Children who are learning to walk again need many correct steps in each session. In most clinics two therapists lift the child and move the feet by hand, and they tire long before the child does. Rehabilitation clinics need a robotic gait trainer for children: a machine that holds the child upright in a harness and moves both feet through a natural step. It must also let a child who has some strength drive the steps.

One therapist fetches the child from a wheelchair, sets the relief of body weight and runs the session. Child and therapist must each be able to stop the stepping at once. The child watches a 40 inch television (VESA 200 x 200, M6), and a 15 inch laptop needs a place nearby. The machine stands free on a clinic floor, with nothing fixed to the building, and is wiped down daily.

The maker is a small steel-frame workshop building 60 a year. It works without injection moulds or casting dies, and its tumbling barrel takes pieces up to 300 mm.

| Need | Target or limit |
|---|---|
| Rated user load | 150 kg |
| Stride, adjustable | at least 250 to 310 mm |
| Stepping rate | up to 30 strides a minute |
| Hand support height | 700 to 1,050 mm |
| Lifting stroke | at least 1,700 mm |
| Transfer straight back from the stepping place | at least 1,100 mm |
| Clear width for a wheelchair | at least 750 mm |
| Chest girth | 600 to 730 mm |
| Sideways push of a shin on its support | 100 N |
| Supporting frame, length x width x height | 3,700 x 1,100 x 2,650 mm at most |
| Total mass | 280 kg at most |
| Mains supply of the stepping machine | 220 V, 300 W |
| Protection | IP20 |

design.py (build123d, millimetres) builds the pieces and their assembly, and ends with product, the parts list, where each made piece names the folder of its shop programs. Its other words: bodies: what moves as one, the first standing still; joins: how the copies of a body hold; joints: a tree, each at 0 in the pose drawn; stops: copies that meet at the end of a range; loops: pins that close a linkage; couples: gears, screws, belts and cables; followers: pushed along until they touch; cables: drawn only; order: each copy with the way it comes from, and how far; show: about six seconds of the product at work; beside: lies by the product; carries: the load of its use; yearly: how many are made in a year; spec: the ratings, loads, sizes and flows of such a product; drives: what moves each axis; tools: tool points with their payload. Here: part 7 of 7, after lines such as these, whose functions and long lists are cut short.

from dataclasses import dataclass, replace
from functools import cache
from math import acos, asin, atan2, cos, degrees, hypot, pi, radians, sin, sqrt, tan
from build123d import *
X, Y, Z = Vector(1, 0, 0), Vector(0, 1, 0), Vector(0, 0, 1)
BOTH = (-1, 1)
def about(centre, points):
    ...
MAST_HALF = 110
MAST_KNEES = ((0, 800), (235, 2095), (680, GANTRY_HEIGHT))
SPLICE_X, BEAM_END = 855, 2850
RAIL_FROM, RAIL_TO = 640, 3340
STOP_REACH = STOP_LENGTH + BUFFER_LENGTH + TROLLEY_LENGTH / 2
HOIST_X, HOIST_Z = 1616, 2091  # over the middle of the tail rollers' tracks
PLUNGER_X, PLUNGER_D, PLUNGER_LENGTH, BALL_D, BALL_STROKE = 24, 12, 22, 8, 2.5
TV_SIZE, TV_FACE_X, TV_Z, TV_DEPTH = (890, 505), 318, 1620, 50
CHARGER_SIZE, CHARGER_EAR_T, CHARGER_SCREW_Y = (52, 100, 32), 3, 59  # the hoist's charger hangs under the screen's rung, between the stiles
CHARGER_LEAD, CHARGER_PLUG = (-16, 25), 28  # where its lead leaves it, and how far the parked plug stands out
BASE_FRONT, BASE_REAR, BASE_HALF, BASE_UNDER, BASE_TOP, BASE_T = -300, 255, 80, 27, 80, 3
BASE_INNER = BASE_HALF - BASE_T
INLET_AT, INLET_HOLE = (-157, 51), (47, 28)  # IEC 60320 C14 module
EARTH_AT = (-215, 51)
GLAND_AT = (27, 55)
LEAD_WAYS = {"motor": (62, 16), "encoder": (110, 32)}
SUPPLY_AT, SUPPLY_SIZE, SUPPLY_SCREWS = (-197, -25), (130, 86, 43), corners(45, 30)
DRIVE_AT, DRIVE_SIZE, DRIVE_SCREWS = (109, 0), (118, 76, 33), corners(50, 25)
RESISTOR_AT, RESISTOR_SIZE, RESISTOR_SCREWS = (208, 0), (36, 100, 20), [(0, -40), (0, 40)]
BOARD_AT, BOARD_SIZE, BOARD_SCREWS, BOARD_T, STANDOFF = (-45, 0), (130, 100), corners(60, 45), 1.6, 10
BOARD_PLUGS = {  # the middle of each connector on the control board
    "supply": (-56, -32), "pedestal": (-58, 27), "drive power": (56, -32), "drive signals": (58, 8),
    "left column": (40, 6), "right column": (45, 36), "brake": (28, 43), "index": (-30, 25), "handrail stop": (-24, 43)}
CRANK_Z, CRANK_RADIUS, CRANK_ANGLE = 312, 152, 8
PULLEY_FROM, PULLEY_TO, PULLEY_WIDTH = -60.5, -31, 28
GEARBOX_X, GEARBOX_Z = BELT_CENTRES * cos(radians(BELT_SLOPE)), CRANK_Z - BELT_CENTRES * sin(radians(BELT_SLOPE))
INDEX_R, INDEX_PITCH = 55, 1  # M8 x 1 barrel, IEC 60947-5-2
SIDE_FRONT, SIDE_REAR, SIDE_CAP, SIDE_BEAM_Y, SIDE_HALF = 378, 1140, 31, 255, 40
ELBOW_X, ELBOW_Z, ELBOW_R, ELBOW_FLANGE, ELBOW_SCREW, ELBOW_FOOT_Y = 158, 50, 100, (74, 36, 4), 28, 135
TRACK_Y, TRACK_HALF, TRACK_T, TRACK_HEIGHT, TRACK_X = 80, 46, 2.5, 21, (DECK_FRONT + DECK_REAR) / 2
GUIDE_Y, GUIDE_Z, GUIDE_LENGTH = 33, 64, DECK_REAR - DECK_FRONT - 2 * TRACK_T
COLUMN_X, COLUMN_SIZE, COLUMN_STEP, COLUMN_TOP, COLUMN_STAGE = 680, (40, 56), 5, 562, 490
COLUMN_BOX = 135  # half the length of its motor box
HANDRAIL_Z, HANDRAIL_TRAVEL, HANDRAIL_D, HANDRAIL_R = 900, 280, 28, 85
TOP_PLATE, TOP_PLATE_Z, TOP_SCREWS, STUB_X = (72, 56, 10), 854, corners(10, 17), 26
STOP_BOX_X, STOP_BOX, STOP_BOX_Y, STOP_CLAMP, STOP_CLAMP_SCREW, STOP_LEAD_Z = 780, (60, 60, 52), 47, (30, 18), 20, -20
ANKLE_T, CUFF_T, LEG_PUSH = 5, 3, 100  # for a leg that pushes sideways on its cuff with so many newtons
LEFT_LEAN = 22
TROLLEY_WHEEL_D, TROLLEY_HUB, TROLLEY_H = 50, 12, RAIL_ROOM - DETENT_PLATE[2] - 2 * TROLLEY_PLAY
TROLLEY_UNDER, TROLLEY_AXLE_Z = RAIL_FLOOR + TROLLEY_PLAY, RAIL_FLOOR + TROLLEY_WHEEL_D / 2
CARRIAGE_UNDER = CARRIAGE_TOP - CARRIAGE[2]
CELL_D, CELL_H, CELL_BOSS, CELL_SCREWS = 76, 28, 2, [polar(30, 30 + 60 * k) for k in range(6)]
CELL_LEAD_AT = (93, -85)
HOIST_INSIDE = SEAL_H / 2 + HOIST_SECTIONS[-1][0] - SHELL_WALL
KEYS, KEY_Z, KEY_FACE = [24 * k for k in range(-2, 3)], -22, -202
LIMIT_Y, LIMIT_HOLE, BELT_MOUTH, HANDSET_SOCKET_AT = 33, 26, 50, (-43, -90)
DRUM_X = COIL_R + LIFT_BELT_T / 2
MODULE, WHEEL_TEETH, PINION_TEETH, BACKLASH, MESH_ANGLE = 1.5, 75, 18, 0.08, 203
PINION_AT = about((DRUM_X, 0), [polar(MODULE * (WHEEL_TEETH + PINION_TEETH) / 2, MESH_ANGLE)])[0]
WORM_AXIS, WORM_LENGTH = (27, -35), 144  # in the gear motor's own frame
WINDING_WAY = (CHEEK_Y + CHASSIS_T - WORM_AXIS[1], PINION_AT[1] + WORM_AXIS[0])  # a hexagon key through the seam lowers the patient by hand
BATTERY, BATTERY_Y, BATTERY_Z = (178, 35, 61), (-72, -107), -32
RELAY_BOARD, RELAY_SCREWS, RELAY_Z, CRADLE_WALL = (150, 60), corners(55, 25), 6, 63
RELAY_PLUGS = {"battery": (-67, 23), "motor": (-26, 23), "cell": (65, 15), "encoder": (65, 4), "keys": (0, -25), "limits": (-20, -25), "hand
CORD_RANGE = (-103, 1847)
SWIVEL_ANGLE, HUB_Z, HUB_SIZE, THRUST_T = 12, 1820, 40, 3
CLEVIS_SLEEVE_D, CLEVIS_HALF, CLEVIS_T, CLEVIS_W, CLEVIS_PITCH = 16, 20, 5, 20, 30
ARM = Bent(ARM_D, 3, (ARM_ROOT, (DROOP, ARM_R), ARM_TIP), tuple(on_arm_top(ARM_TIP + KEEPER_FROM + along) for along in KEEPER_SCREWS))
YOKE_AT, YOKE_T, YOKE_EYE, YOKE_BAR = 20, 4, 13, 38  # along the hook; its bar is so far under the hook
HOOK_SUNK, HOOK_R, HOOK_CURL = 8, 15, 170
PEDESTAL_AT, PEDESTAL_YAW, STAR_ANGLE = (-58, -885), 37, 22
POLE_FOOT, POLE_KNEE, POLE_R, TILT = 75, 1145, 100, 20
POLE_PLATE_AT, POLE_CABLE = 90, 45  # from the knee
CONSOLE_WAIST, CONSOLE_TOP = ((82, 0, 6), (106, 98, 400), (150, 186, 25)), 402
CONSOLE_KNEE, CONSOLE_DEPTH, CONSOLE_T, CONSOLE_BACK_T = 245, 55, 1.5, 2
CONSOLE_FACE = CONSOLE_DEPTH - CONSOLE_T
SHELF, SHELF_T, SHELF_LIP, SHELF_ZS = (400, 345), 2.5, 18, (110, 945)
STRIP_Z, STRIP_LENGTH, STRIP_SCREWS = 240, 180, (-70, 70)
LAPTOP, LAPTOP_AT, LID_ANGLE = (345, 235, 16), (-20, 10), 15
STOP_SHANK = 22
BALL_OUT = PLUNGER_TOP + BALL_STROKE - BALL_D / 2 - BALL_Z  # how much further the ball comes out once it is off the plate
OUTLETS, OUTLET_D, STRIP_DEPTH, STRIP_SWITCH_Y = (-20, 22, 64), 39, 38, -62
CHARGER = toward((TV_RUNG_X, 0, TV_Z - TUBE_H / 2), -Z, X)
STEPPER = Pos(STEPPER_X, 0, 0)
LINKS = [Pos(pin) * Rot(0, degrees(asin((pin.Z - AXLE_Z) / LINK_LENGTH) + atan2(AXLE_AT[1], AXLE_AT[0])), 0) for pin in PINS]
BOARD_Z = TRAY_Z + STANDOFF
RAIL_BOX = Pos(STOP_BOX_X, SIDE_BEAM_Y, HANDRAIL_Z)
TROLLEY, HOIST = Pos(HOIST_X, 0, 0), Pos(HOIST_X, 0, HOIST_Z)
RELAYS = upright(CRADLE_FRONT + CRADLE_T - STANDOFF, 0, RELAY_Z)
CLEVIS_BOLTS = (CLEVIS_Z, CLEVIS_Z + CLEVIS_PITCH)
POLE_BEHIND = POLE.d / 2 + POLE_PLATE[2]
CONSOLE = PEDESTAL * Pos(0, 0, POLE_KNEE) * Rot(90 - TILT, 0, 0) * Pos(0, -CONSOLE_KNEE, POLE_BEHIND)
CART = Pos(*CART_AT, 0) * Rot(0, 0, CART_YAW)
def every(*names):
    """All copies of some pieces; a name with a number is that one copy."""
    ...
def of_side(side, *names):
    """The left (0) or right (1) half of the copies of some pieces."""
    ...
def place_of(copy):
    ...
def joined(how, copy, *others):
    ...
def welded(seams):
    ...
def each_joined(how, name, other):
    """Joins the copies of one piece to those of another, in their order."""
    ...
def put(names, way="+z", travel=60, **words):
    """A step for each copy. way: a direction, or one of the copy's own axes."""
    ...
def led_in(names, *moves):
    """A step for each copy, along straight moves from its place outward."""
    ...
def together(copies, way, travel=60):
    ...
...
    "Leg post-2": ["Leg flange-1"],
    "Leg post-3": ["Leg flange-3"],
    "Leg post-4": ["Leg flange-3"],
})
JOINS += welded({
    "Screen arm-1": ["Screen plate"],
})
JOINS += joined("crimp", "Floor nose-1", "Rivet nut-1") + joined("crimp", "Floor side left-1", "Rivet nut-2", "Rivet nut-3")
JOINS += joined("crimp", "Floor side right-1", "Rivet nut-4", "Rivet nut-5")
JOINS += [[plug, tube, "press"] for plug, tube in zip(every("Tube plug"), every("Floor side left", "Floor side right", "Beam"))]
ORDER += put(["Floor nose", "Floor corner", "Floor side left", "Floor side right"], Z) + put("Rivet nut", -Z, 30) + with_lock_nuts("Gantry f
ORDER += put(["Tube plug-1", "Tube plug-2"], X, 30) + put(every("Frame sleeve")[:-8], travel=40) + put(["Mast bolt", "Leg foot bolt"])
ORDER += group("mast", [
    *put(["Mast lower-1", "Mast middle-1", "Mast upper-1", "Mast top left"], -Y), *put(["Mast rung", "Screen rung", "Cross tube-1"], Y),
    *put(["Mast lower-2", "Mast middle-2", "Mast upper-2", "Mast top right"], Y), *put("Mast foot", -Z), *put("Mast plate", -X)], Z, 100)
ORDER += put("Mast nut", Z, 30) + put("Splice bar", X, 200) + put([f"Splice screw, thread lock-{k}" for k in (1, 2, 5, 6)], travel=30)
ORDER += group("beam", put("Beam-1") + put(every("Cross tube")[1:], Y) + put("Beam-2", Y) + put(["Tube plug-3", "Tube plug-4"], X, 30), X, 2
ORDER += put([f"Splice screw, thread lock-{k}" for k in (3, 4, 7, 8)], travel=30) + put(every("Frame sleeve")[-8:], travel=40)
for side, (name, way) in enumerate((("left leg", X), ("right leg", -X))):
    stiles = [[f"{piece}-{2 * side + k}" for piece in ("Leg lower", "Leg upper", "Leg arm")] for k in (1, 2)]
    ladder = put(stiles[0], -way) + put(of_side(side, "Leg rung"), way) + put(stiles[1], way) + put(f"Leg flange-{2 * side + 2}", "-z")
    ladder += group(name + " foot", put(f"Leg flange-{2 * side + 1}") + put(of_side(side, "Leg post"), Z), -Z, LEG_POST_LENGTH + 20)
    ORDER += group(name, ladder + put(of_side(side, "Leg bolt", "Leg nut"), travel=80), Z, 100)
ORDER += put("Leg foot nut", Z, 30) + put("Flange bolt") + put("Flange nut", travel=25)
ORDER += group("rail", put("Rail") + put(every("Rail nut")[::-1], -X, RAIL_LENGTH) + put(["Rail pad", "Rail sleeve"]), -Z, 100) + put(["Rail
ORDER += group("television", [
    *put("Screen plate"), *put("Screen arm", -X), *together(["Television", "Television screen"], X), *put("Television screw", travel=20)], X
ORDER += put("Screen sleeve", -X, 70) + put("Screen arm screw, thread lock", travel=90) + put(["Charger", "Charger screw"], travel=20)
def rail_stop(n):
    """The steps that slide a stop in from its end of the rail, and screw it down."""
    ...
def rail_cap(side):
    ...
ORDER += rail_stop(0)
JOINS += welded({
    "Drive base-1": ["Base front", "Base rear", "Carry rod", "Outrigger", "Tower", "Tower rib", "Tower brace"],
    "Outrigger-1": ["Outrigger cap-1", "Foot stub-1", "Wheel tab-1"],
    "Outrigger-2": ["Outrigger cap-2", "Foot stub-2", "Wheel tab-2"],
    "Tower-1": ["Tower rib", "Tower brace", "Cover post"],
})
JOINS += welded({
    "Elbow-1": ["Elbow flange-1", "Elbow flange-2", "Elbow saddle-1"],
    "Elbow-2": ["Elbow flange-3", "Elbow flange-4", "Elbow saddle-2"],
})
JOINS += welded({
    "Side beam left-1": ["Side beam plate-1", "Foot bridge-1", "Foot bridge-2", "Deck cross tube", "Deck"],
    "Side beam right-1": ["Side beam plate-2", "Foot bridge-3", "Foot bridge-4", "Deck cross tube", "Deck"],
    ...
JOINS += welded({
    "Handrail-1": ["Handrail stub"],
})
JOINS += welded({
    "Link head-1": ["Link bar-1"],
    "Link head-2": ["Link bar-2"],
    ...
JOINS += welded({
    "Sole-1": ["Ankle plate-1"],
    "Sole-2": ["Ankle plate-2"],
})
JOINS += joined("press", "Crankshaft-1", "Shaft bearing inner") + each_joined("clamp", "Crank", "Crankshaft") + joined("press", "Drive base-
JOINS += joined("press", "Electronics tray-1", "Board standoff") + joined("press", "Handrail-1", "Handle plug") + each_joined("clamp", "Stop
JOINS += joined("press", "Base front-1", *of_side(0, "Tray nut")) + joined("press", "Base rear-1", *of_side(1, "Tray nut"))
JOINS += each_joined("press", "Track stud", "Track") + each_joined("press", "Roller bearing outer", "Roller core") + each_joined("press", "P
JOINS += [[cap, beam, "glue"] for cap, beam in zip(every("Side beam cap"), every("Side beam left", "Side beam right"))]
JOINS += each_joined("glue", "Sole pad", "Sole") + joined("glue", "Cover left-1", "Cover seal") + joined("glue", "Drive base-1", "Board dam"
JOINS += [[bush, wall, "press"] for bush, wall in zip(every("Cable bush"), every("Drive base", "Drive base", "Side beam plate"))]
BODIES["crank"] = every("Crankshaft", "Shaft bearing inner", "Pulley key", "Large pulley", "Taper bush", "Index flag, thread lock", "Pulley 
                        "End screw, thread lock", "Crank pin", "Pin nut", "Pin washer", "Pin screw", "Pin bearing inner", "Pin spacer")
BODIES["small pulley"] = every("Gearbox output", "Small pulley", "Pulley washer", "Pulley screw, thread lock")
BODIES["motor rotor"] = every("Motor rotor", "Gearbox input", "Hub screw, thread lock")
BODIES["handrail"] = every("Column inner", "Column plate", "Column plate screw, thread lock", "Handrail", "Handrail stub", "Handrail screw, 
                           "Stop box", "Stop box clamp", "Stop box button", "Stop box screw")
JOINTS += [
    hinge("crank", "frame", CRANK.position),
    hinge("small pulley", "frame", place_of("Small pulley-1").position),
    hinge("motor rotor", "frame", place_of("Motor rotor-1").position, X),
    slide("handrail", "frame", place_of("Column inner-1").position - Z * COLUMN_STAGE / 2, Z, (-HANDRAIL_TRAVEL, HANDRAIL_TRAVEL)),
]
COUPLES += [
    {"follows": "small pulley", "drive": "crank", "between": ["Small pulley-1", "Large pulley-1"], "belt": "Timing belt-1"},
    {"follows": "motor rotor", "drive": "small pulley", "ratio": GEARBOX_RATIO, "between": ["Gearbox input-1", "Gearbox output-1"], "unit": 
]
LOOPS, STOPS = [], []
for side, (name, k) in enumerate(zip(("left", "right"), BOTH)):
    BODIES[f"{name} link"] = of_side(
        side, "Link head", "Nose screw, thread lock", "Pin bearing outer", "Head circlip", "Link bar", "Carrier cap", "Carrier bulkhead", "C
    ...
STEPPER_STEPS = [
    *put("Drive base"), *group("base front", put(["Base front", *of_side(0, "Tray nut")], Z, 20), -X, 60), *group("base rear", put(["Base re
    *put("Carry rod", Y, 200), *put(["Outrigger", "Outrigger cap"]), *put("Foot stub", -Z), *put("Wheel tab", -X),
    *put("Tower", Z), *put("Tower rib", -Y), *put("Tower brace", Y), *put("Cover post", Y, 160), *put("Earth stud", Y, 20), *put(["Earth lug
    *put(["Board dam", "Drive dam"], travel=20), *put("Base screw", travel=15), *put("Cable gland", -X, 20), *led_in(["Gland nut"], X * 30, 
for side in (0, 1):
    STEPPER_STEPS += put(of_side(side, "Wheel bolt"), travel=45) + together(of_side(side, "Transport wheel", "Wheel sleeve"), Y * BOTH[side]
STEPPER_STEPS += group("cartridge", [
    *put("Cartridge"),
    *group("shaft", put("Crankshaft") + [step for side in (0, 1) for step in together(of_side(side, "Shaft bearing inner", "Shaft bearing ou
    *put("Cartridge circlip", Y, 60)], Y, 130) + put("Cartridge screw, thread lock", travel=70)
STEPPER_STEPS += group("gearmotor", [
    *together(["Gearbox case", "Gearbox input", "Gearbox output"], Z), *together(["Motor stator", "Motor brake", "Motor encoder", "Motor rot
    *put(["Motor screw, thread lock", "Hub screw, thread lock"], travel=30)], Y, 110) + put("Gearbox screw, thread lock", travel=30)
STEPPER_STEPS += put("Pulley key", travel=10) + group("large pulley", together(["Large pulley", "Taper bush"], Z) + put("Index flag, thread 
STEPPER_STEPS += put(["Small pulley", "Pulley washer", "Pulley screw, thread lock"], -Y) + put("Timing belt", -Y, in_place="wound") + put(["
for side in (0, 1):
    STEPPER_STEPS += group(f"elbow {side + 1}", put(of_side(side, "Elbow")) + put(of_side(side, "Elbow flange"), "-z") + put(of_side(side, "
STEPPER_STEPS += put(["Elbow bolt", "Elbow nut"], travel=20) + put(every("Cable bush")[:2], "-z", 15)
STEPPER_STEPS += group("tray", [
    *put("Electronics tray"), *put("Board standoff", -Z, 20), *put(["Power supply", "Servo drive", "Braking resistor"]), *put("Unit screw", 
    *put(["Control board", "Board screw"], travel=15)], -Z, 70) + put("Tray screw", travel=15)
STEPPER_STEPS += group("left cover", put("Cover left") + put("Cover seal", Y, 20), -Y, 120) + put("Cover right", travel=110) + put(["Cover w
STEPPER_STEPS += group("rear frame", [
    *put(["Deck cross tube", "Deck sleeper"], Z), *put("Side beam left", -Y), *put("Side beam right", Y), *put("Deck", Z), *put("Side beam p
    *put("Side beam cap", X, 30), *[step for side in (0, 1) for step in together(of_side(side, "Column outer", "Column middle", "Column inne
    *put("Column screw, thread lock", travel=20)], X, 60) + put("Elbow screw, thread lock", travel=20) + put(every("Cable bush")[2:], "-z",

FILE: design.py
for side in (0, 1):
    STEPPER_STEPS += group(f"track {side + 1}", put(of_side(side, "Track")) + put(of_side(side, "Track stud"), Z, 25), Z, 60)
STEPPER_STEPS += put("Track nut", travel=20) + put(["Column plate", "Column plate screw, thread lock"])
for side, name in enumerate(("left", "right")):
    out, up = Y * BOTH[side], Plane(LINKS[side]).z_dir
    bearings = [[f"Pin bearing {ring_}-{2 * side + k}" for ring_ in ("inner", "outer")] for k in (1, 2)]
    roller = together(of_side(side, "Roller", "Roller core"), Z) + [
        step for k in (1, 2) for step in together([f"Roller bearing {ring_}-{2 * side + k}" for ring_ in ("inner", "outer")], out * (2 * k - 3), 20)]
    link = [
        *put(of_side(side, "Link bar")), *put(of_side(side, "Link head"), "-x"), *put(of_side(side, "Carrier cap", "Carrier bulkhead"), travel=120), *put(f"Carrier side-{2 * side + 1}", -out),
        *put(of_side(side, "Carrier top", "Carrier bottom"), out), *put(f"Carrier side-{2 * side + 2}", out),
        *group(f"{name} pin", put(of_side(side, "Crank pin")) + together(bearings[1], out) + put(of_side(side, "Pin spacer"), out) + together(bearings[0], out), -out, 60),
        *put(of_side(side, "Head circlip"), -out), *put(of_side(side, "Nose screw, thread lock"), travel=15),
        *group(f"{name} tail", [
            *put(of_side(side, "Tail shoe")), *group(f"{name} roller", roller, Z, 90), *put(of_side(side, "Roller axle")), *put(of_side(side, "Roller sleeve"), travel=20)], -Z, 70),
        *put(of_side(side, "Axle screw, thread lock"), travel=20), *put(of_side(side, "Foot bracket", "Sole sleeve"), up),
        *group(f"{name} footplate", [
            *put(of_side(side, "Sole")), *put(of_side(side, "Ankle plate"), -out), *put(of_side(side, "Heel cup", "Heel screw", "Heel nut"), travel=30),
            *put(of_side(side, "Ankle bush"), -out, 15), *put(of_side(side, "Ankle washer", "Shin stem"), out, 10),
            *put(of_side(side, "Ankle screw, thread lock", "Shin cuff", "Shin screw, thread lock"), -out, 20),
            *put(of_side(side, "Toe strap", "Toe tab", "Instep strap", "Instep tab", "Shin strap"), up, in_place="threaded"), *put(of_side(side, "Strap rivet", "Cuff rivet"), travel=15),
            *led_in(of_side(side, "Sole pad"), up * 5, Plane(LINKS[side]).x_dir * -200)], up, 60),
        *put(of_side(side, "Sole screw, thread lock"), travel=40)]
    link += put(of_side(side, "Crank"), -out) + put(of_side(side, "Pin washer", "Pin screw"), out, 70) + put(of_side(side, "Pin nut"), -out)
    STEPPER_STEPS += group(f"{name} link", link, out, 25) + put(of_side(side, "End washer", "End screw, thread lock"), out, 25) + put(of_side(side, "Pinch screw, thread lock"), travel=30)
    STEPPER_STEPS += [step for k in (1, 2) for step in led_in([f"Guide bar-{2 * side + k}"], out * (2 * k - 3) * (TRACK_Y - GUIDE_Y), Z * 30, X * 700)]
    STEPPER_STEPS += put(of_side(side, "Guide screw, thread lock"), travel=20)
STEPPER_STEPS += group("handrail", put("Handrail") + put("Handrail stub", -Z) + put("Handle plug", X, 20), Z, 60) + put("Handrail screw, thread lock", travel=25)
STEPPER_STEPS += put("Stop box", Y, 40) + put("Stop box button", travel=40) + put(["Stop box clamp", "Stop box screw"], -Y, 40)
ORDER += group("stepper", STEPPER_STEPS, X, 2500)

# Trolley, hoist, spreader and harness
JOINS += welded({
    "Chassis-1": ["Motor cheek", "Belt guide", "Hanger"],
    "Motor cheek-1": ["Belt guide"],
})
JOINS += welded({
    "Spreader hub-1": ["Spreader arm"],
    "Spreader arm-1": ["Arm cap-1"],
    "Spreader arm-2": ["Arm cap-2"],
    "Arm cap-1": ["Hook-1"],
    "Arm cap-2": ["Hook-2"],
})

JOINS += joined("press", "Drum-1", "Drum bearing outer") + joined("linked", "Belt coil-1", "Drum") + joined("press", "Battery cradle-1", "Relay standoff")
JOINS += [join for strap in every("Battery strap") for join in joined("tie", strap, "Battery", "Battery cradle")]
JOINS += joined("glue", "Hoist bottom-1", "Hoist seal", "Keypad") + joined("glue", "Housing bottom-1", "Housing seal")
JOINS += joined("press", "Hoist top-1", "Cell grommet") + joined("glue", "Hoist top-1", "Keypad top") + joined("press", "Hanger-1", "Hanger dowel")
JOINS += each_joined("linked", "Yoke", "Hook")
# The webbing is bar-tacked on the chest and back, and not at the sides. The child steps into the slack leg straps, with the front buckles and the girdle's wings open.
# Each buckle is captive in a loop of webbing that goes round its bar and is sewn shut. The stitches are left out
RISERS = ("Riser left-1", "Riser right-1", "Riser left-2", "Riser right-2")
REAR_RISERS, FRONT_RISERS = RISERS[::3], RISERS[1:3]
JOINS += [join for belt in every("Back belt") for join in joined("sew", belt, "Vest", *REAR_RISERS)]
JOINS += joined("sew", "Girdle-1", *REAR_RISERS) + joined("sew", "Girdle front-1", *FRONT_RISERS) + joined("sew", "Seat strap-1", "Leg strap")
for side, front in enumerate(every("Vest front left", "Vest front right")):
    JOINS += [join for belt in of_side(side, "Harness belt") for join in joined("sew", belt, front, FRONT_RISERS[side])]
JOINS += [[clip, strap, "clamp"] for clip, strap in zip(every("Riser buckle"), RISERS)] + each_joined("clamp", "Leg buckle", "Leg strap")
JOINS += each_joined("clamp", "Side buckle", "Harness belt")
# The spring in the handset's clip is inside that bought part, and is left out
JOINS += joined("clamp", "Spreader arm-2", "Handset")

BODIES["trolley"] = every(
    "Trolley bar", "Plunger body", "Trolley axle", "Trolley hub", "Trolley clip", "Trolley sleeve", "Guide bush", "Trolley screw, thread lock", "Carriage", "Load cell", "Cell screw, thread lock", "Housing post",
    "Housing top", "Housing bottom", "Housing seal", "Housing top screw", "Housing screw", "Chassis", "Motor cheek", "Belt guide", "Hanger", "Winch motor", "Winch screw, thread lock",
    "Drum bearing inner", "Drum axle", "Short spacer", "Drum axle screw, thread lock", "Battery cradle", "Cradle screw, thread lock", "Battery", "Battery strap",
    "Relay standoff", "Hoist board", "Relay screw", "Hoist top", "Hoist bottom", "Hoist seal", "Shell washer", "Shell screw", "Keypad", "Hoist key", "Hoist stop key", "Limit switch", "Limit nut",
    "Key ring", "Cell grommet", "Socket gasket", "Handset socket", "Socket ring", "Keypad top", "Lowering key", "Hanger screw, thread lock", "Hanger dowel",
    "Belt mouth", "Mouth screw", "Catch ring", "Catch ring screw, thread lock")
BODIES["detent"] = every("Plunger ball")
BODIES["drum"] = every("Drum", "Drum wheel", "Drum wheel screw, thread lock", "Drum bearing outer", "Anchor screw, thread lock", "Belt coil", "Catch hub", "Catch hub screw, thread lock")
BODIES["pinion"] = every("Winch shaft", "Pinion", "Pinion washer", "Pinion screw, thread lock")
BODIES["lift"] = every("Swivel pin", "Thrust washer", "Clevis link", "Clevis sleeve", "Belt sleeve", "Clevis bolt", "Clevis nut")
BODIES["swivel"] = every("Spreader hub", "Spreader arm", "Arm cap", "Hook", "Yoke", "Riser left", "Riser right", "Riser buckle", "Vest", "Vest front left", "Vest front right",
                         "Girdle", "Girdle front", "Back belt", "Harness belt", "Side buckle", "Belt buckle", "Seat strap", "Leg strap", "Leg buckle",
                         "Hook keeper", "Keeper screw, thread lock", "Handset", "Handset stop")
BELT_EXIT = HOIST.position - Z * HOIST_INSIDE
BELT_PER_DEGREE = radians(DRUM_X)  # at the full coil; it falls to two thirds as the belt runs out
RAIL_RUN = [RAIL_FROM + STOP_REACH - HOIST_X, BEAM_END - HOIST_X]
JOINTS += [
    # The trolley runs its whole way with the harness lifted or the handrail lowered
    slide("trolley", "frame", (HOIST_X, 0, TROLLEY_AXLE_Z), X, RAIL_RUN) | {"holds_by": ["Plunger ball-1", "Detent plate-1"], "after": {"handrail": -HANDRAIL_TRAVEL}},
    slide("detent", "trolley", place_of("Plunger ball-1").position, Z, (BALL_OUT - BALL_STROKE, BALL_OUT)),
    hinge("drum", "trolley", place_of("Drum-1").position, -Y, range=[end / BELT_PER_DEGREE for end in CORD_RANGE]),
    hinge("pinion", "trolley", place_of("Pinion-1").position, -Y),
    slide("lift", "trolley", BELT_EXIT, -Z, CORD_RANGE) | {"type": "cord"},
    hinge("swivel", "lift", (HOIST_X, 0, HUB_Z), Z),
]
COUPLES += [
    {"follows": "pinion", "drive": "drum", "ratio": -WHEEL_TEETH / PINION_TEETH, "between": ["Pinion-1", "Drum wheel-1"]},
    {"follows": "lift", "drive": "drum", "ratio": BELT_PER_DEGREE, "drum": "Belt coil-1"},
]
for wheel in every("Trolley wheel"):
    name = wheel.lower().replace("-", " ")
    BODIES[name] = [wheel]
    JOINTS.append(hinge(name, "trolley", (place_of(wheel) * Pos(0, 0, TROLLEY_HUB / 2)).position))


def hooked_on(yoke):
    """The yoke swings round the hook's curl and lifts off its tip."""
    seat = Plane(place_of(yoke))
    swing = {"at": list(seat.from_local_coords((0, -HOOK_R, YOKE_T / 2))), "axis": list(seat.x_dir), "angle": HOOK_CURL}
    return {"put": [yoke], "turn": swing, "path": [list(seat.z_dir.rotate(Axis((0, 0, 0), seat.x_dir), HOOK_CURL) * 8), list(seat.y_dir * -80)]}


TROLLEY_STEPS = [
    *put("Carriage"), *group("load cell", put("Load cell") + put("Hanger screw, thread lock"), -Z, 60), *put("Cell screw, thread lock"), *put("Housing post", -Z), *put(["Housing top", "Housing top screw", "Trolley sleeve", "Guide bush"]), *put("Trolley bar", Z),
    *together(["Plunger body", "Plunger ball"], Z, 30),
    *put("Trolley screw, thread lock"), *put("Trolley axle"), *[step for k in range(4) for step in together([f"Trolley wheel-{k + 1}", f"Trolley hub-{k + 1}"], Y * BOTH[k % 2])],
    *put("Trolley clip", "-x", 15), *put(["Housing seal", "Housing bottom"], -Z), *put("Housing screw", travel=20), *put("Detent plate")]
DRUM_STEPS = [
    *put("Drum"), *put(["Drum wheel", "Drum wheel screw, thread lock"]),
    *[step for side in (0, 1) for step in together(of_side(side, "Drum bearing inner", "Drum bearing outer"), Y * BOTH[side])],
    *together(["Catch ring", "Catch hub"], -Y), *put("Catch hub screw, thread lock", travel=30), *put("Drum axle", -Y, 100), *put("Short spacer", Y)]
HOIST_STEPS = [
    *put("Chassis"), *put("Hanger", -Z, 150), *put("Motor cheek", Y), *put("Belt guide", -Z), *group("drum", DRUM_STEPS, X, 100), *put(["Drum axle screw, thread lock", "Catch ring screw, thread lock"], travel=25),
    *together(["Winch motor", "Winch shaft"], Y), *put(["Winch screw, thread lock", "Pinion", "Pinion washer", "Pinion screw, thread lock"], travel=120),
    *put("Belt mouth", -X, 100), *put("Mouth screw", travel=20), *with_lock_nuts("Limit switch", "Limit nut", 30), *put("Hanger dowel", travel=15),
    *group("upper shell", put("Hoist top") + put("Keypad top", -Y), Z, 150), *put("Belt coil", in_place="wound"), *put("Anchor screw, thread lock", travel=85),
    *group("cradle", [
        *put("Battery cradle"), *put("Relay standoff", Y, 15), *put(["Hoist board", "Relay screw"], travel=15), *put("Battery", Z, 80), *put("Battery strap", in_place="tied")], -Z, 120),
    *put("Cradle screw, thread lock", travel=15), *put("Hoist seal", -Z, 100),
    *group("lower shell", [
        *put(["Hoist bottom", "Socket gasket", "Handset socket", "Socket ring"], travel=20),
        *group("keypad", put(["Keypad", "Hoist key", "Lowering key", "Hoist stop key", "Key ring"], travel=40), -Y, 60)], -Z, 100),
    *put(["Shell washer", "Shell screw"], travel=15), *put("Cell grommet", travel=25)]
# The detent plate rides into the rail on the plunger's ball, and is screwed to the roof from above
ORDER += group("trolley", TROLLEY_STEPS + group("hoist", HOIST_STEPS, -Z, 100), X, RAIL_TO - HOIST_X + 200) + rail_stop(1) + rail_stop(2)
ORDER += put(["Detent washer", "Detent screw, thread lock"], travel=30) + rail_cap(0) + rail_cap(1)
# The upper clevis bolt goes through the belt's sewn loop
ORDER += group("spreader", [
    *put("Spreader hub"), *put("Spreader arm", "+x"), *put("Arm cap"), *put("Hook", "+x"), *put("Thrust washer-1", -Z), *put("Swivel pin", -Z, 90), *put("Thrust washer-2"),
    *put("Clevis sleeve", "-z"), *put("Clevis link-1", -Y), *put("Belt sleeve", Y), *put("Clevis link-2", Y), *put(["Clevis bolt", "Clevis nut"], travel=70), *together(["Handset", "Handset stop"], -Plane(place_of("Handset-1")).y_dir, 200),
    *map(hooked_on, every("Yoke")), *put("Hook keeper", "+z", 30), *put("Keeper screw, thread lock", travel=15),
    *put(["Riser buckle", "Leg buckle", "Side buckle", "Belt buckle"]), *put(["Riser left", "Riser right", "Leg strap", "Back belt", "Harness belt"], in_place="threaded"),
    *put(["Vest", "Vest front left", "Vest front right", "Girdle front", "Girdle", "Seat strap"], in_place="opened")], X, 2000)

# Pedestal and cart
JOINS += welded({
    "Pole-1": ["Pole plate"],
})
JOINS += welded({
    "Console face-1": ["Console side", "Console post"],
    "Console side-1": ["Console side-2"],
})
JOINS += welded({
    "Shelf-1": ["Cart post", "Cart column", "Castor stub"],
    "Shelf-2": ["Cart post", "Cart column"],
    "Cart post-1": ["Basket rim"],
    "Cart post-2": ["Basket rim"],
    "Cart column-1": ["Basket rim-2"],
    "Basket rim-1": ["Basket rim-2", "Cross wire", "Long wire-1", "Long wire-2"],
    "Basket rim-2": ["Cross wire", "Long wire-2", "Long wire-3"],
    "Cross wire-1": ["Long wire"],
    "Cross wire-2": ["Long wire"],
    "Cross wire-3": ["Long wire"],
    "Cross wire-4": ["Long wire"],
    "Cross wire-5": ["Long wire"],
    "Cross wire-6": ["Long wire"],
    "Cross wire-7": ["Long wire"],
    "Cross wire-8": ["Long wire"],
    "Cross wire-9": ["Long wire"],
})
JOINS += joined("press", "Pole-1", "Pole plug") + joined("press", "Console face-1", "Panel stud")
JOINS += joined("glue", "Shelf-2", "Shelf corner") + joined("rests", "Laptop-1", "Shelf-2")
JOINS += joined("glue", "Panel computer-1", "Touch screen") + joined("press", "Socket strip-1", "Strip switch")  # inside bought units, as they are sold
JOINS += joined("press", "Socket strip-1", "Mains plug")  # the socket's spring contacts hold the plug by its pins, which are left out
for wheel in every("Castor wheel"):
    name = wheel.lower().replace("-", " ")
    BODIES[name] = [wheel]
    JOINTS.append(hinge(name, "frame", place_of(wheel).position, Plane(CART).y_dir))

CONSOLE_OUT, CART_OUT = Plane(CONSOLE).z_dir, -Plane(CART).y_dir
ORDER += group("pedestal", [
    *together(["Star base", "Glide"], Z), *group("pole", put(["Pole", "Pole plate", "Pole plug"]), Z, 60),
    *put(["Star screw, thread lock", "Console back", "Pole screw, thread lock", "Console grommet"]),
    *group("console", [
        *put("Console face"), *put(["Console side", "Console post"], -CONSOLE_OUT), *put("Panel stud", CONSOLE_OUT, 20), *put(["Stop button", "Stop button ring"]),
        *together(["Panel computer", "Touch screen"], -CONSOLE_OUT), *put("Panel nut")], CONSOLE_OUT, 80),
    *put("Console screw", travel=20)], -Y, 200)
ORDER += group("cart", [
    *put(["Shelf-1", "Cart post", "Cart column"]), *put("Castor stub", -Z),
    *group("basket", put("Basket rim", "+x") + put("Cross wire", Z, 160) + put("Long wire", -Z, 160), Z, 400), *put("Shelf-2"), *put("Shelf corner"),
    *[step for k in range(4) for step in together([f"Castor fork-{k + 1}", f"Castor wheel-{k + 1}"], -Z)],
    *together(["Socket strip", "Strip switch"], CART_OUT, 400), *put("Strip screw"), *put("Mains plug", travel=400), *together(["Laptop", "Laptop screen"], Z)], Y, 200)

# Electrics
#   220 V mains, 1.6 A: inlet with switch, fuses and filter -> supply (live, neutral, earth); inlet -> earth stud on the base.
#   24 V, 12.5 A (20 A for 3 s): supply -> control board, which makes 5 V, 0.2 A for its processor and the Hall encoders.
#   Crank motor, 10 A rated, 20 A peak: two stop relays in series on the board -> servo drive -> three-phase lead; its encoder -> servo drive;
#     braking resistor -> servo drive; speed, enable and current signals -> board; brake, 0.4 A -> transistor on the board, behind the stop relays.
#     A resistor across the second relay charges the drive first, and the processor tries each relay for a welded contact at every start.
#   Home switch -> board input. Column motors, 2 A each with the crank at rest, and their Hall encoders -> two bridges on the board, behind the stop relays, one lead each.
#   Pedestal cable: 24 V, 0.4 A behind a 0.75 A fuse and RS-485 for the panel computer, and the stop button's two loops, one for each stop relay's coil.
#   Both loops go on in series through the stop on the handrail: board -> right elbow -> the four cores in that column -> its head -> stop box.
#   Hoist, 24 V, 7 A from two batteries in series: fuse -> main relay -> two reversing relays -> winch motor with its brake. No cable runs along the rail.
#     The winch runs only while a key or handset button is held, since these feed the coils; the limit switches lie in the feed for lifting, main relay included.
#     The stop key cuts every coil and is the off switch. The handset's latching stop lies in series behind it, and cuts the feed of every lifting and lowering button.
#     The other red key is fed from between the two, and lowers without the processor.
#     Load cell, encoder and battery voltage -> processor, which sounds a buzzer, shows the weight carried and the charge on the handset, and forbids lifting
#     beyond the weight that was set, so a child who is strapped to the footplates isn't pulled.
#   Charger, 28 V, 0.5 A: its plug -> the handset's socket -> coiled lead -> 1 A fuse and diode on the hoist's board -> batteries, 27.6 V; six hours from empty.
#   Cart: socket strip -> laptop; laptop -> television by HDMI. Inlet, strip, charger and television have their own cords to the room's outlets, which are left out.
#   A lead with several cores is drawn as one cable
RED, BLUE, BROWN, EARTH = "red plastic", "blue plastic", "brown plastic", "#9bb52a plastic"
PLUG_Z, RUN_Z = BOARD_Z + BOARD_T + 7, 57
SUPPLY_END, SUPPLY_SIDE = SUPPLY_AT[0] + SUPPLY_SIZE[0] / 2, SUPPLY_AT[1] + SUPPLY_SIZE[1] / 2
DRIVE_FRONT, DRIVE_REAR, DRIVE_TOP = DRIVE_AT[0] - DRIVE_SIZE[0] / 2, DRIVE_AT[0] + DRIVE_SIZE[0] / 2, BASE_UNDER + DRIVE_SIZE[2]
MOTOR_UNDER = GEARBOX_Z - 30


def plug(name, z=PLUG_Z, dy=0):
    x, y = about(BOARD_AT, [BOARD_PLUGS[name]])[0]
    return x, y + dy, z


def to_column(side, z):
    """The way from the base through an elbow to a column's motor box."""
    return (ELBOW_X, side * 56, z), (ELBOW_X, side * SIDE_BEAM_Y, z, ELBOW_R), (COLUMN_X - COLUMN_BOX, side * SIDE_BEAM_Y, z)


MAINS_LOOP = ((-171, BASE_HALF - 38), (-171, 32), (-200, 32), (-222, 58), (-250, 58), (-250, SUPPLY_SIDE))  # lets the tray hang 100 lower while it is wired
for z, colour in ((39, BROWN), (43, BLUE), (47, EARTH)):
    CABLES.append(lead(2.5, STEPPER, *[(x, y, z) for x, y in MAINS_LOOP], finish=colour))
CABLES.append(lead(2.5, STEPPER, (INLET_AT[0] - INLET_HOLE[0] / 2, BASE_INNER - 2, EARTH_AT[1]), (EARTH_AT[0] + 16, BASE_INNER - 2, EARTH_AT[1]), finish=EARTH))
for dy, colour in ((3.8, RED), (-3.8, "black plastic")):
    CABLES += [
        lead(3, STEPPER, (SUPPLY_END, *plug("supply", RUN_Z, dy)[1:]), plug("supply", RUN_Z, dy), plug("supply", dy=dy), finish=colour),
        lead(3, STEPPER, plug("drive power", dy=dy), plug("drive power", RUN_Z, dy), (DRIVE_FRONT, *plug("drive power", RUN_Z, dy)[1:]), finish=colour),
        lead(2.5, STEPPER, (DRIVE_REAR, dy, 38), (RESISTOR_AT[0] - RESISTOR_SIZE[0] / 2, dy, 38), finish=colour),
    ]
CABLES += [
    lead(3, STEPPER, plug("drive signals"), plug("drive signals", RUN_Z), (DRIVE_FRONT, *plug("drive signals", RUN_Z)[1:])),
    lead(6, STEPPER, (*LEAD_WAYS["motor"], DRIVE_TOP), (*LEAD_WAYS["motor"], MOTOR_UNDER + 7)),
    lead(4, STEPPER, (*LEAD_WAYS["encoder"], DRIVE_TOP), (*LEAD_WAYS["encoder"], 116), (-45, LEAD_WAYS["encoder"][1], 116), (-45, LEAD_WAYS["encoder"][1], MOTOR_UNDER)),
    lead(4, STEPPER, plug("brake"), plug("brake", MOTOR_UNDER)),
    lead(3, STEPPER, plug("index"), plug("index", 270), (-INDEX_R, BOARD_PLUGS["index"][1], CRANK_Z), (-INDEX_R, PULLEY_TO + 40, CRANK_Z)),
]
for name, k, z in (("left column", -1, ELBOW_Z), ("right column", 1, ELBOW_Z + 2.3)):
    CABLES.append(lead(5, STEPPER, plug(name), plug(name, 64), (40, k * 56, 64), (100, k * 56, ELBOW_Z + 8), *to_column(k, z)))
CABLES += [
    lead(4, STEPPER, plug("handrail stop"), plug("handrail stop", 62), (-30, 62, 62), (20, 62, ELBOW_Z - 2.7), *to_column(1, ELBOW_Z - 2.7)),
    lead(4, STEPPER * RAIL_BOX, (0, STOP_BOX_Y, STOP_BOX[2] / 2 - STOP_SHANK), (0, STOP_BOX_Y, STOP_LEAD_Z), (COLUMN_X - STOP_BOX_X, STOP_BOX_Y, STOP_LEAD_Z),
         (COLUMN_X - STOP_BOX_X, 0, STOP_LEAD_Z), (COLUMN_X - STOP_BOX_X, 0, TOP_PLATE_Z - HANDRAIL_Z), body="handrail"),
]


def seen_from(frame, *points):
    return [tuple((frame * Pos(point)).position) for point in points]


CABLES += [
    lead(7, Pos(), *seen_from(STEPPER, plug("pedestal"), plug("pedestal", 70), (-160, GLAND_AT[0], 70), (-220, *GLAND_AT)), (440, *GLAND_AT, 60), (400, -130, 4, 90), (290, -215, 4, 90),
         (110, -190, 62, 50), (88, -390, 62, 150), (85, -640, 4, 150), (*PEDESTAL_AT, 4, 45), (*PEDESTAL_AT, POLE_KNEE, POLE_R),
         *seen_from(CONSOLE, (0, CONSOLE_KNEE + POLE_CABLE, -POLE_BEHIND), (0, CONSOLE_KNEE + POLE_CABLE, CONSOLE_FACE - 24)), finish="#3a3b3e rubber"),
    lead(3, CONSOLE, (0, CONSOLE_TOP - 22, 20), (0, CONSOLE_KNEE + POLE_CABLE + 10, 20), (0, CONSOLE_KNEE + POLE_CABLE + 10, CONSOLE_FACE - 24)),
    lead(4, CHARGER, (*CHARGER_LEAD, CHARGER_SIZE[2]), (*CHARGER_LEAD, 330, 20), (CHARGER_LEAD[0], -CHARGER_LEAD[1], 330, 20),  # 2 m long, and drawn as one turn of its hank
         (CHARGER_LEAD[0], -CHARGER_LEAD[1], CHARGER_SIZE[2] + CHARGER_PLUG)),
    lead(4, CART, (0, 54.5, STRIP_Z + OUTLETS[0]), (0, 30, STRIP_Z + OUTLETS[0]), (48, 30, 150), (40, 185, 170), (40, 185, SHELF_ZS[1] + 8), (40, LAPTOP_AT[1] + LAPTOP[1] / 2, SHELF_ZS[1] + 4)),
    lead(5, Pos(), *seen_from(CART, (0, LAPTOP_AT[1] + LAPTOP[1] / 2, SHELF_ZS[1] + 4), (0, 185, SHELF_ZS[1] + 8), (0, 185, 3), (-260, 185, 3), (-260, -120, 3)),
         (30, 480, 3), (30, 330, 61), (30, 190, 61), (30, MAST_HALF + 3, 130), (30, MAST_HALF + 3, MAST_KNEES[0][1]), (152, MAST_HALF + 3, 1480),
         (TV_FACE_X - TV_DEPTH, MAST_HALF + 3, 1480), finish="white rubber"),
]

SOCKET_Y, LOOM_Y, TERMINAL_Z = RELAYS.position.Y - BOARD_T - 7, -158, BATTERY_Z + BATTERY[2] + 6


def socket(name, y=SOCKET_Y, dx=0, dz=0):
    return RELAY_PLUGS[name][0] + dx, y, RELAY_PLUGS[name][1] + RELAY_Z + dz


def hoist_lead(d, *points, finish="black rubber"):
    return lead(d, HOIST, *points, body="trolley", finish=finish)


def key_wire(pin, x, dz, colour):
    """Its loop lets the lower shell hang 100 lower while it is plugged in."""
    (x0, y0, z0), near, far, top = socket("keys", dx=2.5 * (4.5 - pin)), LOOM_Y - 2, KEY_FACE + 34, 28 + dz
    return hoist_lead(1, (x0, y0, z0), (x0, near, z0), (x0, near, top), (x + dz, far, top), (x + dz, far, KEY_Z), (x + dz, KEY_FACE + 28, KEY_Z), finish=colour)


CELL_LEAD_Z = CARRIAGE_UNDER - CELL_H / 2 - HOIST_Z
ENTRY_Y, KEY_PINS = SOCKET_Y + 3, ((8, 7), (6, 4), (5, 4), (3, 2), (2, 1))
CABLES += [
    hoist_lead(2.5, *[(58, y, TERMINAL_Z) for y in BATTERY_Y], finish=BLUE),
    hoist_lead(2.5, (-58, BATTERY_Y[1], TERMINAL_Z), (-58, BATTERY_Y[1], 47), socket("battery", ENTRY_Y, -2.5, 18), socket("battery", ENTRY_Y, -2.5, 3), finish=RED),
    hoist_lead(2.5, (-58, BATTERY_Y[0], TERMINAL_Z), (-58, BATTERY_Y[0], 47), socket("battery", -100, 2.5, 18), socket("battery", ENTRY_Y, 2.5, 18), socket("battery", ENTRY_Y, 2.5, 3)),
    hoist_lead(4, (76, WINDING_WAY[0], WINDING_WAY[1] + 29), (76, WINDING_WAY[0], 50), (76, -60, 50), socket("motor", -100, 0, 21), socket("motor", ENTRY_Y, 0, 21), socket("motor", ENTRY_Y, 0, 3)),
    hoist_lead(2.5, socket("encoder"), socket("encoder", LOOM_Y), (105, -120, 12), (129, -40, 14), (129, WINDING_WAY[0], 14), (PINION_AT[0] + WORM_LENGTH, WINDING_WAY[0], 14)),
    hoist_lead(2.5, socket("cell"), socket("cell", LOOM_Y), (CELL_LEAD_AT[0], -125, 33), (*CELL_LEAD_AT, 33), (*CELL_LEAD_AT, CELL_LEAD_Z),
               (0, CELL_LEAD_AT[1], CELL_LEAD_Z), (0, -CELL_D / 2, CELL_LEAD_Z)),
    hoist_lead(2.5, socket("handset"), socket("handset", LOOM_Y), (-55, -148, -43), (-100, -110, -43), (-100, -60, -43), (HANDSET_SOCKET_AT[0], -60, -43),
               (*HANDSET_SOCKET_AT, -43), (*HANDSET_SOCKET_AT, -56.5)),
    hoist_lead(2.5, socket("limits"), socket("limits", LOOM_Y), (-20, -148, -43), (0, -LIMIT_Y, -43), (0, -LIMIT_Y, 6 - HOIST_INSIDE)),
    hoist_lead(2, (-3, -LIMIT_Y, -59), (-30, -LIMIT_Y, -55), (-30, LIMIT_Y, -55), (-3, LIMIT_Y, -59)),
    *[key_wire(pin, x, dz, colour) for x, pins in zip(KEYS, KEY_PINS) for pin, dz, colour in zip(pins, (2, -2), (RED, BLUE))],
    {"d": 2, "finish": "black fabric", "through": [  # the free length of the lifting belt, which is flat and 38 wide
        ["trolley", list(HOIST.position), list(-Z)], ["trolley", list(BELT_EXIT), list(-Z)], ["lift", [HOIST_X, 0, CLEVIS_BOLTS[1] + CLEVIS_SLEEVE_D / 2], list(-Z)]]},
    {"d": 5, "finish": "#3a3b3e rubber", "through": [  # the handset's coiled lead, drawn without its coils
        ["trolley", list((place_of("Handset socket-1") * Pos(0, 0, 32)).position), list(-Z)], ["swivel", [HOIST_X - 50, 20, 1500], list(-Z)],
        ["swivel", [HOIST_X - 40, 95, 1420], list(Y)], ["swivel", list((place_of("Handset-1") * Pos(ARM.d / 2 + 10, 160, 0)).position), list(-Plane(place_of("Handset-1")).y_dir)]]},
]

RATED_KG = 150
SHIN_SWING = (-35, -25, 12, -3)


def stride(quarter):
    return {"crank": -90 * quarter, "right shin": SHIN_SWING[quarter % 4], "left shin": SHIN_SWING[(quarter + 2) % 4] - LEFT_LEAN}


product = {
    "name": "Pediatric robotic gait trainer",
    "yearly": 60,
    "pieces": PIECES,
    "bodies": BODIES,
    "joins": JOINS,
    "joints": JOINTS,
    "loops": LOOPS,
    "couples": COUPLES,
    "followers": [{"joint": "detent", "between": ["Plunger ball-1", "Detent plate-1"], "toward": 1}],
    "stops": [
        *STOPS,
        *({"joint": "trolley", "at": end, "between": ["Trolley bar-1", buffer]} for end, buffer in zip(RAIL_RUN, every("Rail buffer"))),
        *({"joint": "detent", "at": end, "between": ["Plunger ball-1", "Plunger body-1"]} for end in (BALL_OUT - BALL_STROKE, BALL_OUT)),
        *({"joint": "handrail", "at": k * HANDRAIL_TRAVEL, "between": ["Column inner-1", "Column middle-1"]} for k in BOTH),
    ],
    "drives": [
        {"joint": "crank", "by": ["Motor stator-1", "Motor rotor-1"], "rated": 46, "peak": 90, "speed": 225, "brake": True},  # 0.64 N m x 32 x 2.5 x 0.9
        {"joint": "handrail", "by": ["Column outer-1", "Column inner-1"], "rated": 1600, "peak": 1600, "speed": 10, "brake": True},  # two columns
        {"joint": "drum", "by": ["Winch motor-1", "Winch shaft-1"], "rated": 79, "peak": 118, "speed": 64, "brake": True},  # 20 N m x 75 / 18 x 0.95
    ],
    "tools": [{"on": "Spreader hub-1", "at": [HOIST_X, 0, HUB_Z], "payload_kg": RATED_KG}],
    "cables": CABLES,
    "order": ORDER,
    "beside": every("Glide", "Castor wheel"),  # the whole pedestal and cart stand beside the gantry, each on these
    "carries": [{"on": every("Hook"), "newtons": 10 * RATED_KG}, {"on": every("Sole"), "newtons": 10 * RATED_KG}],
    "spec": {
        "grams": 230000, "volts": 220, "watts": 300, "ip": 20,
        "loads": [{"on": "Shin cuff-2", "newtons": LEG_PUSH, "way": list(-Y), "at": list(place_of("Cuff rivet-2").position)}]},
    "show": [
        {"move": {"drum": -150, "handrail": -60}, "seconds": 1},
        {"move": {"trolley": 700, "swivel": 40}, "seconds": 1.5},
        {"move": {"trolley": 0, "swivel": 0}, "seconds": 1.5},
        {"move": {"drum": 0, "handrail": 0} | stride(0), "seconds": 1},
        *({"move": stride(quarter), "seconds": 0.5, "steady": True} for quarter in range(1, 9)),
    ],
}
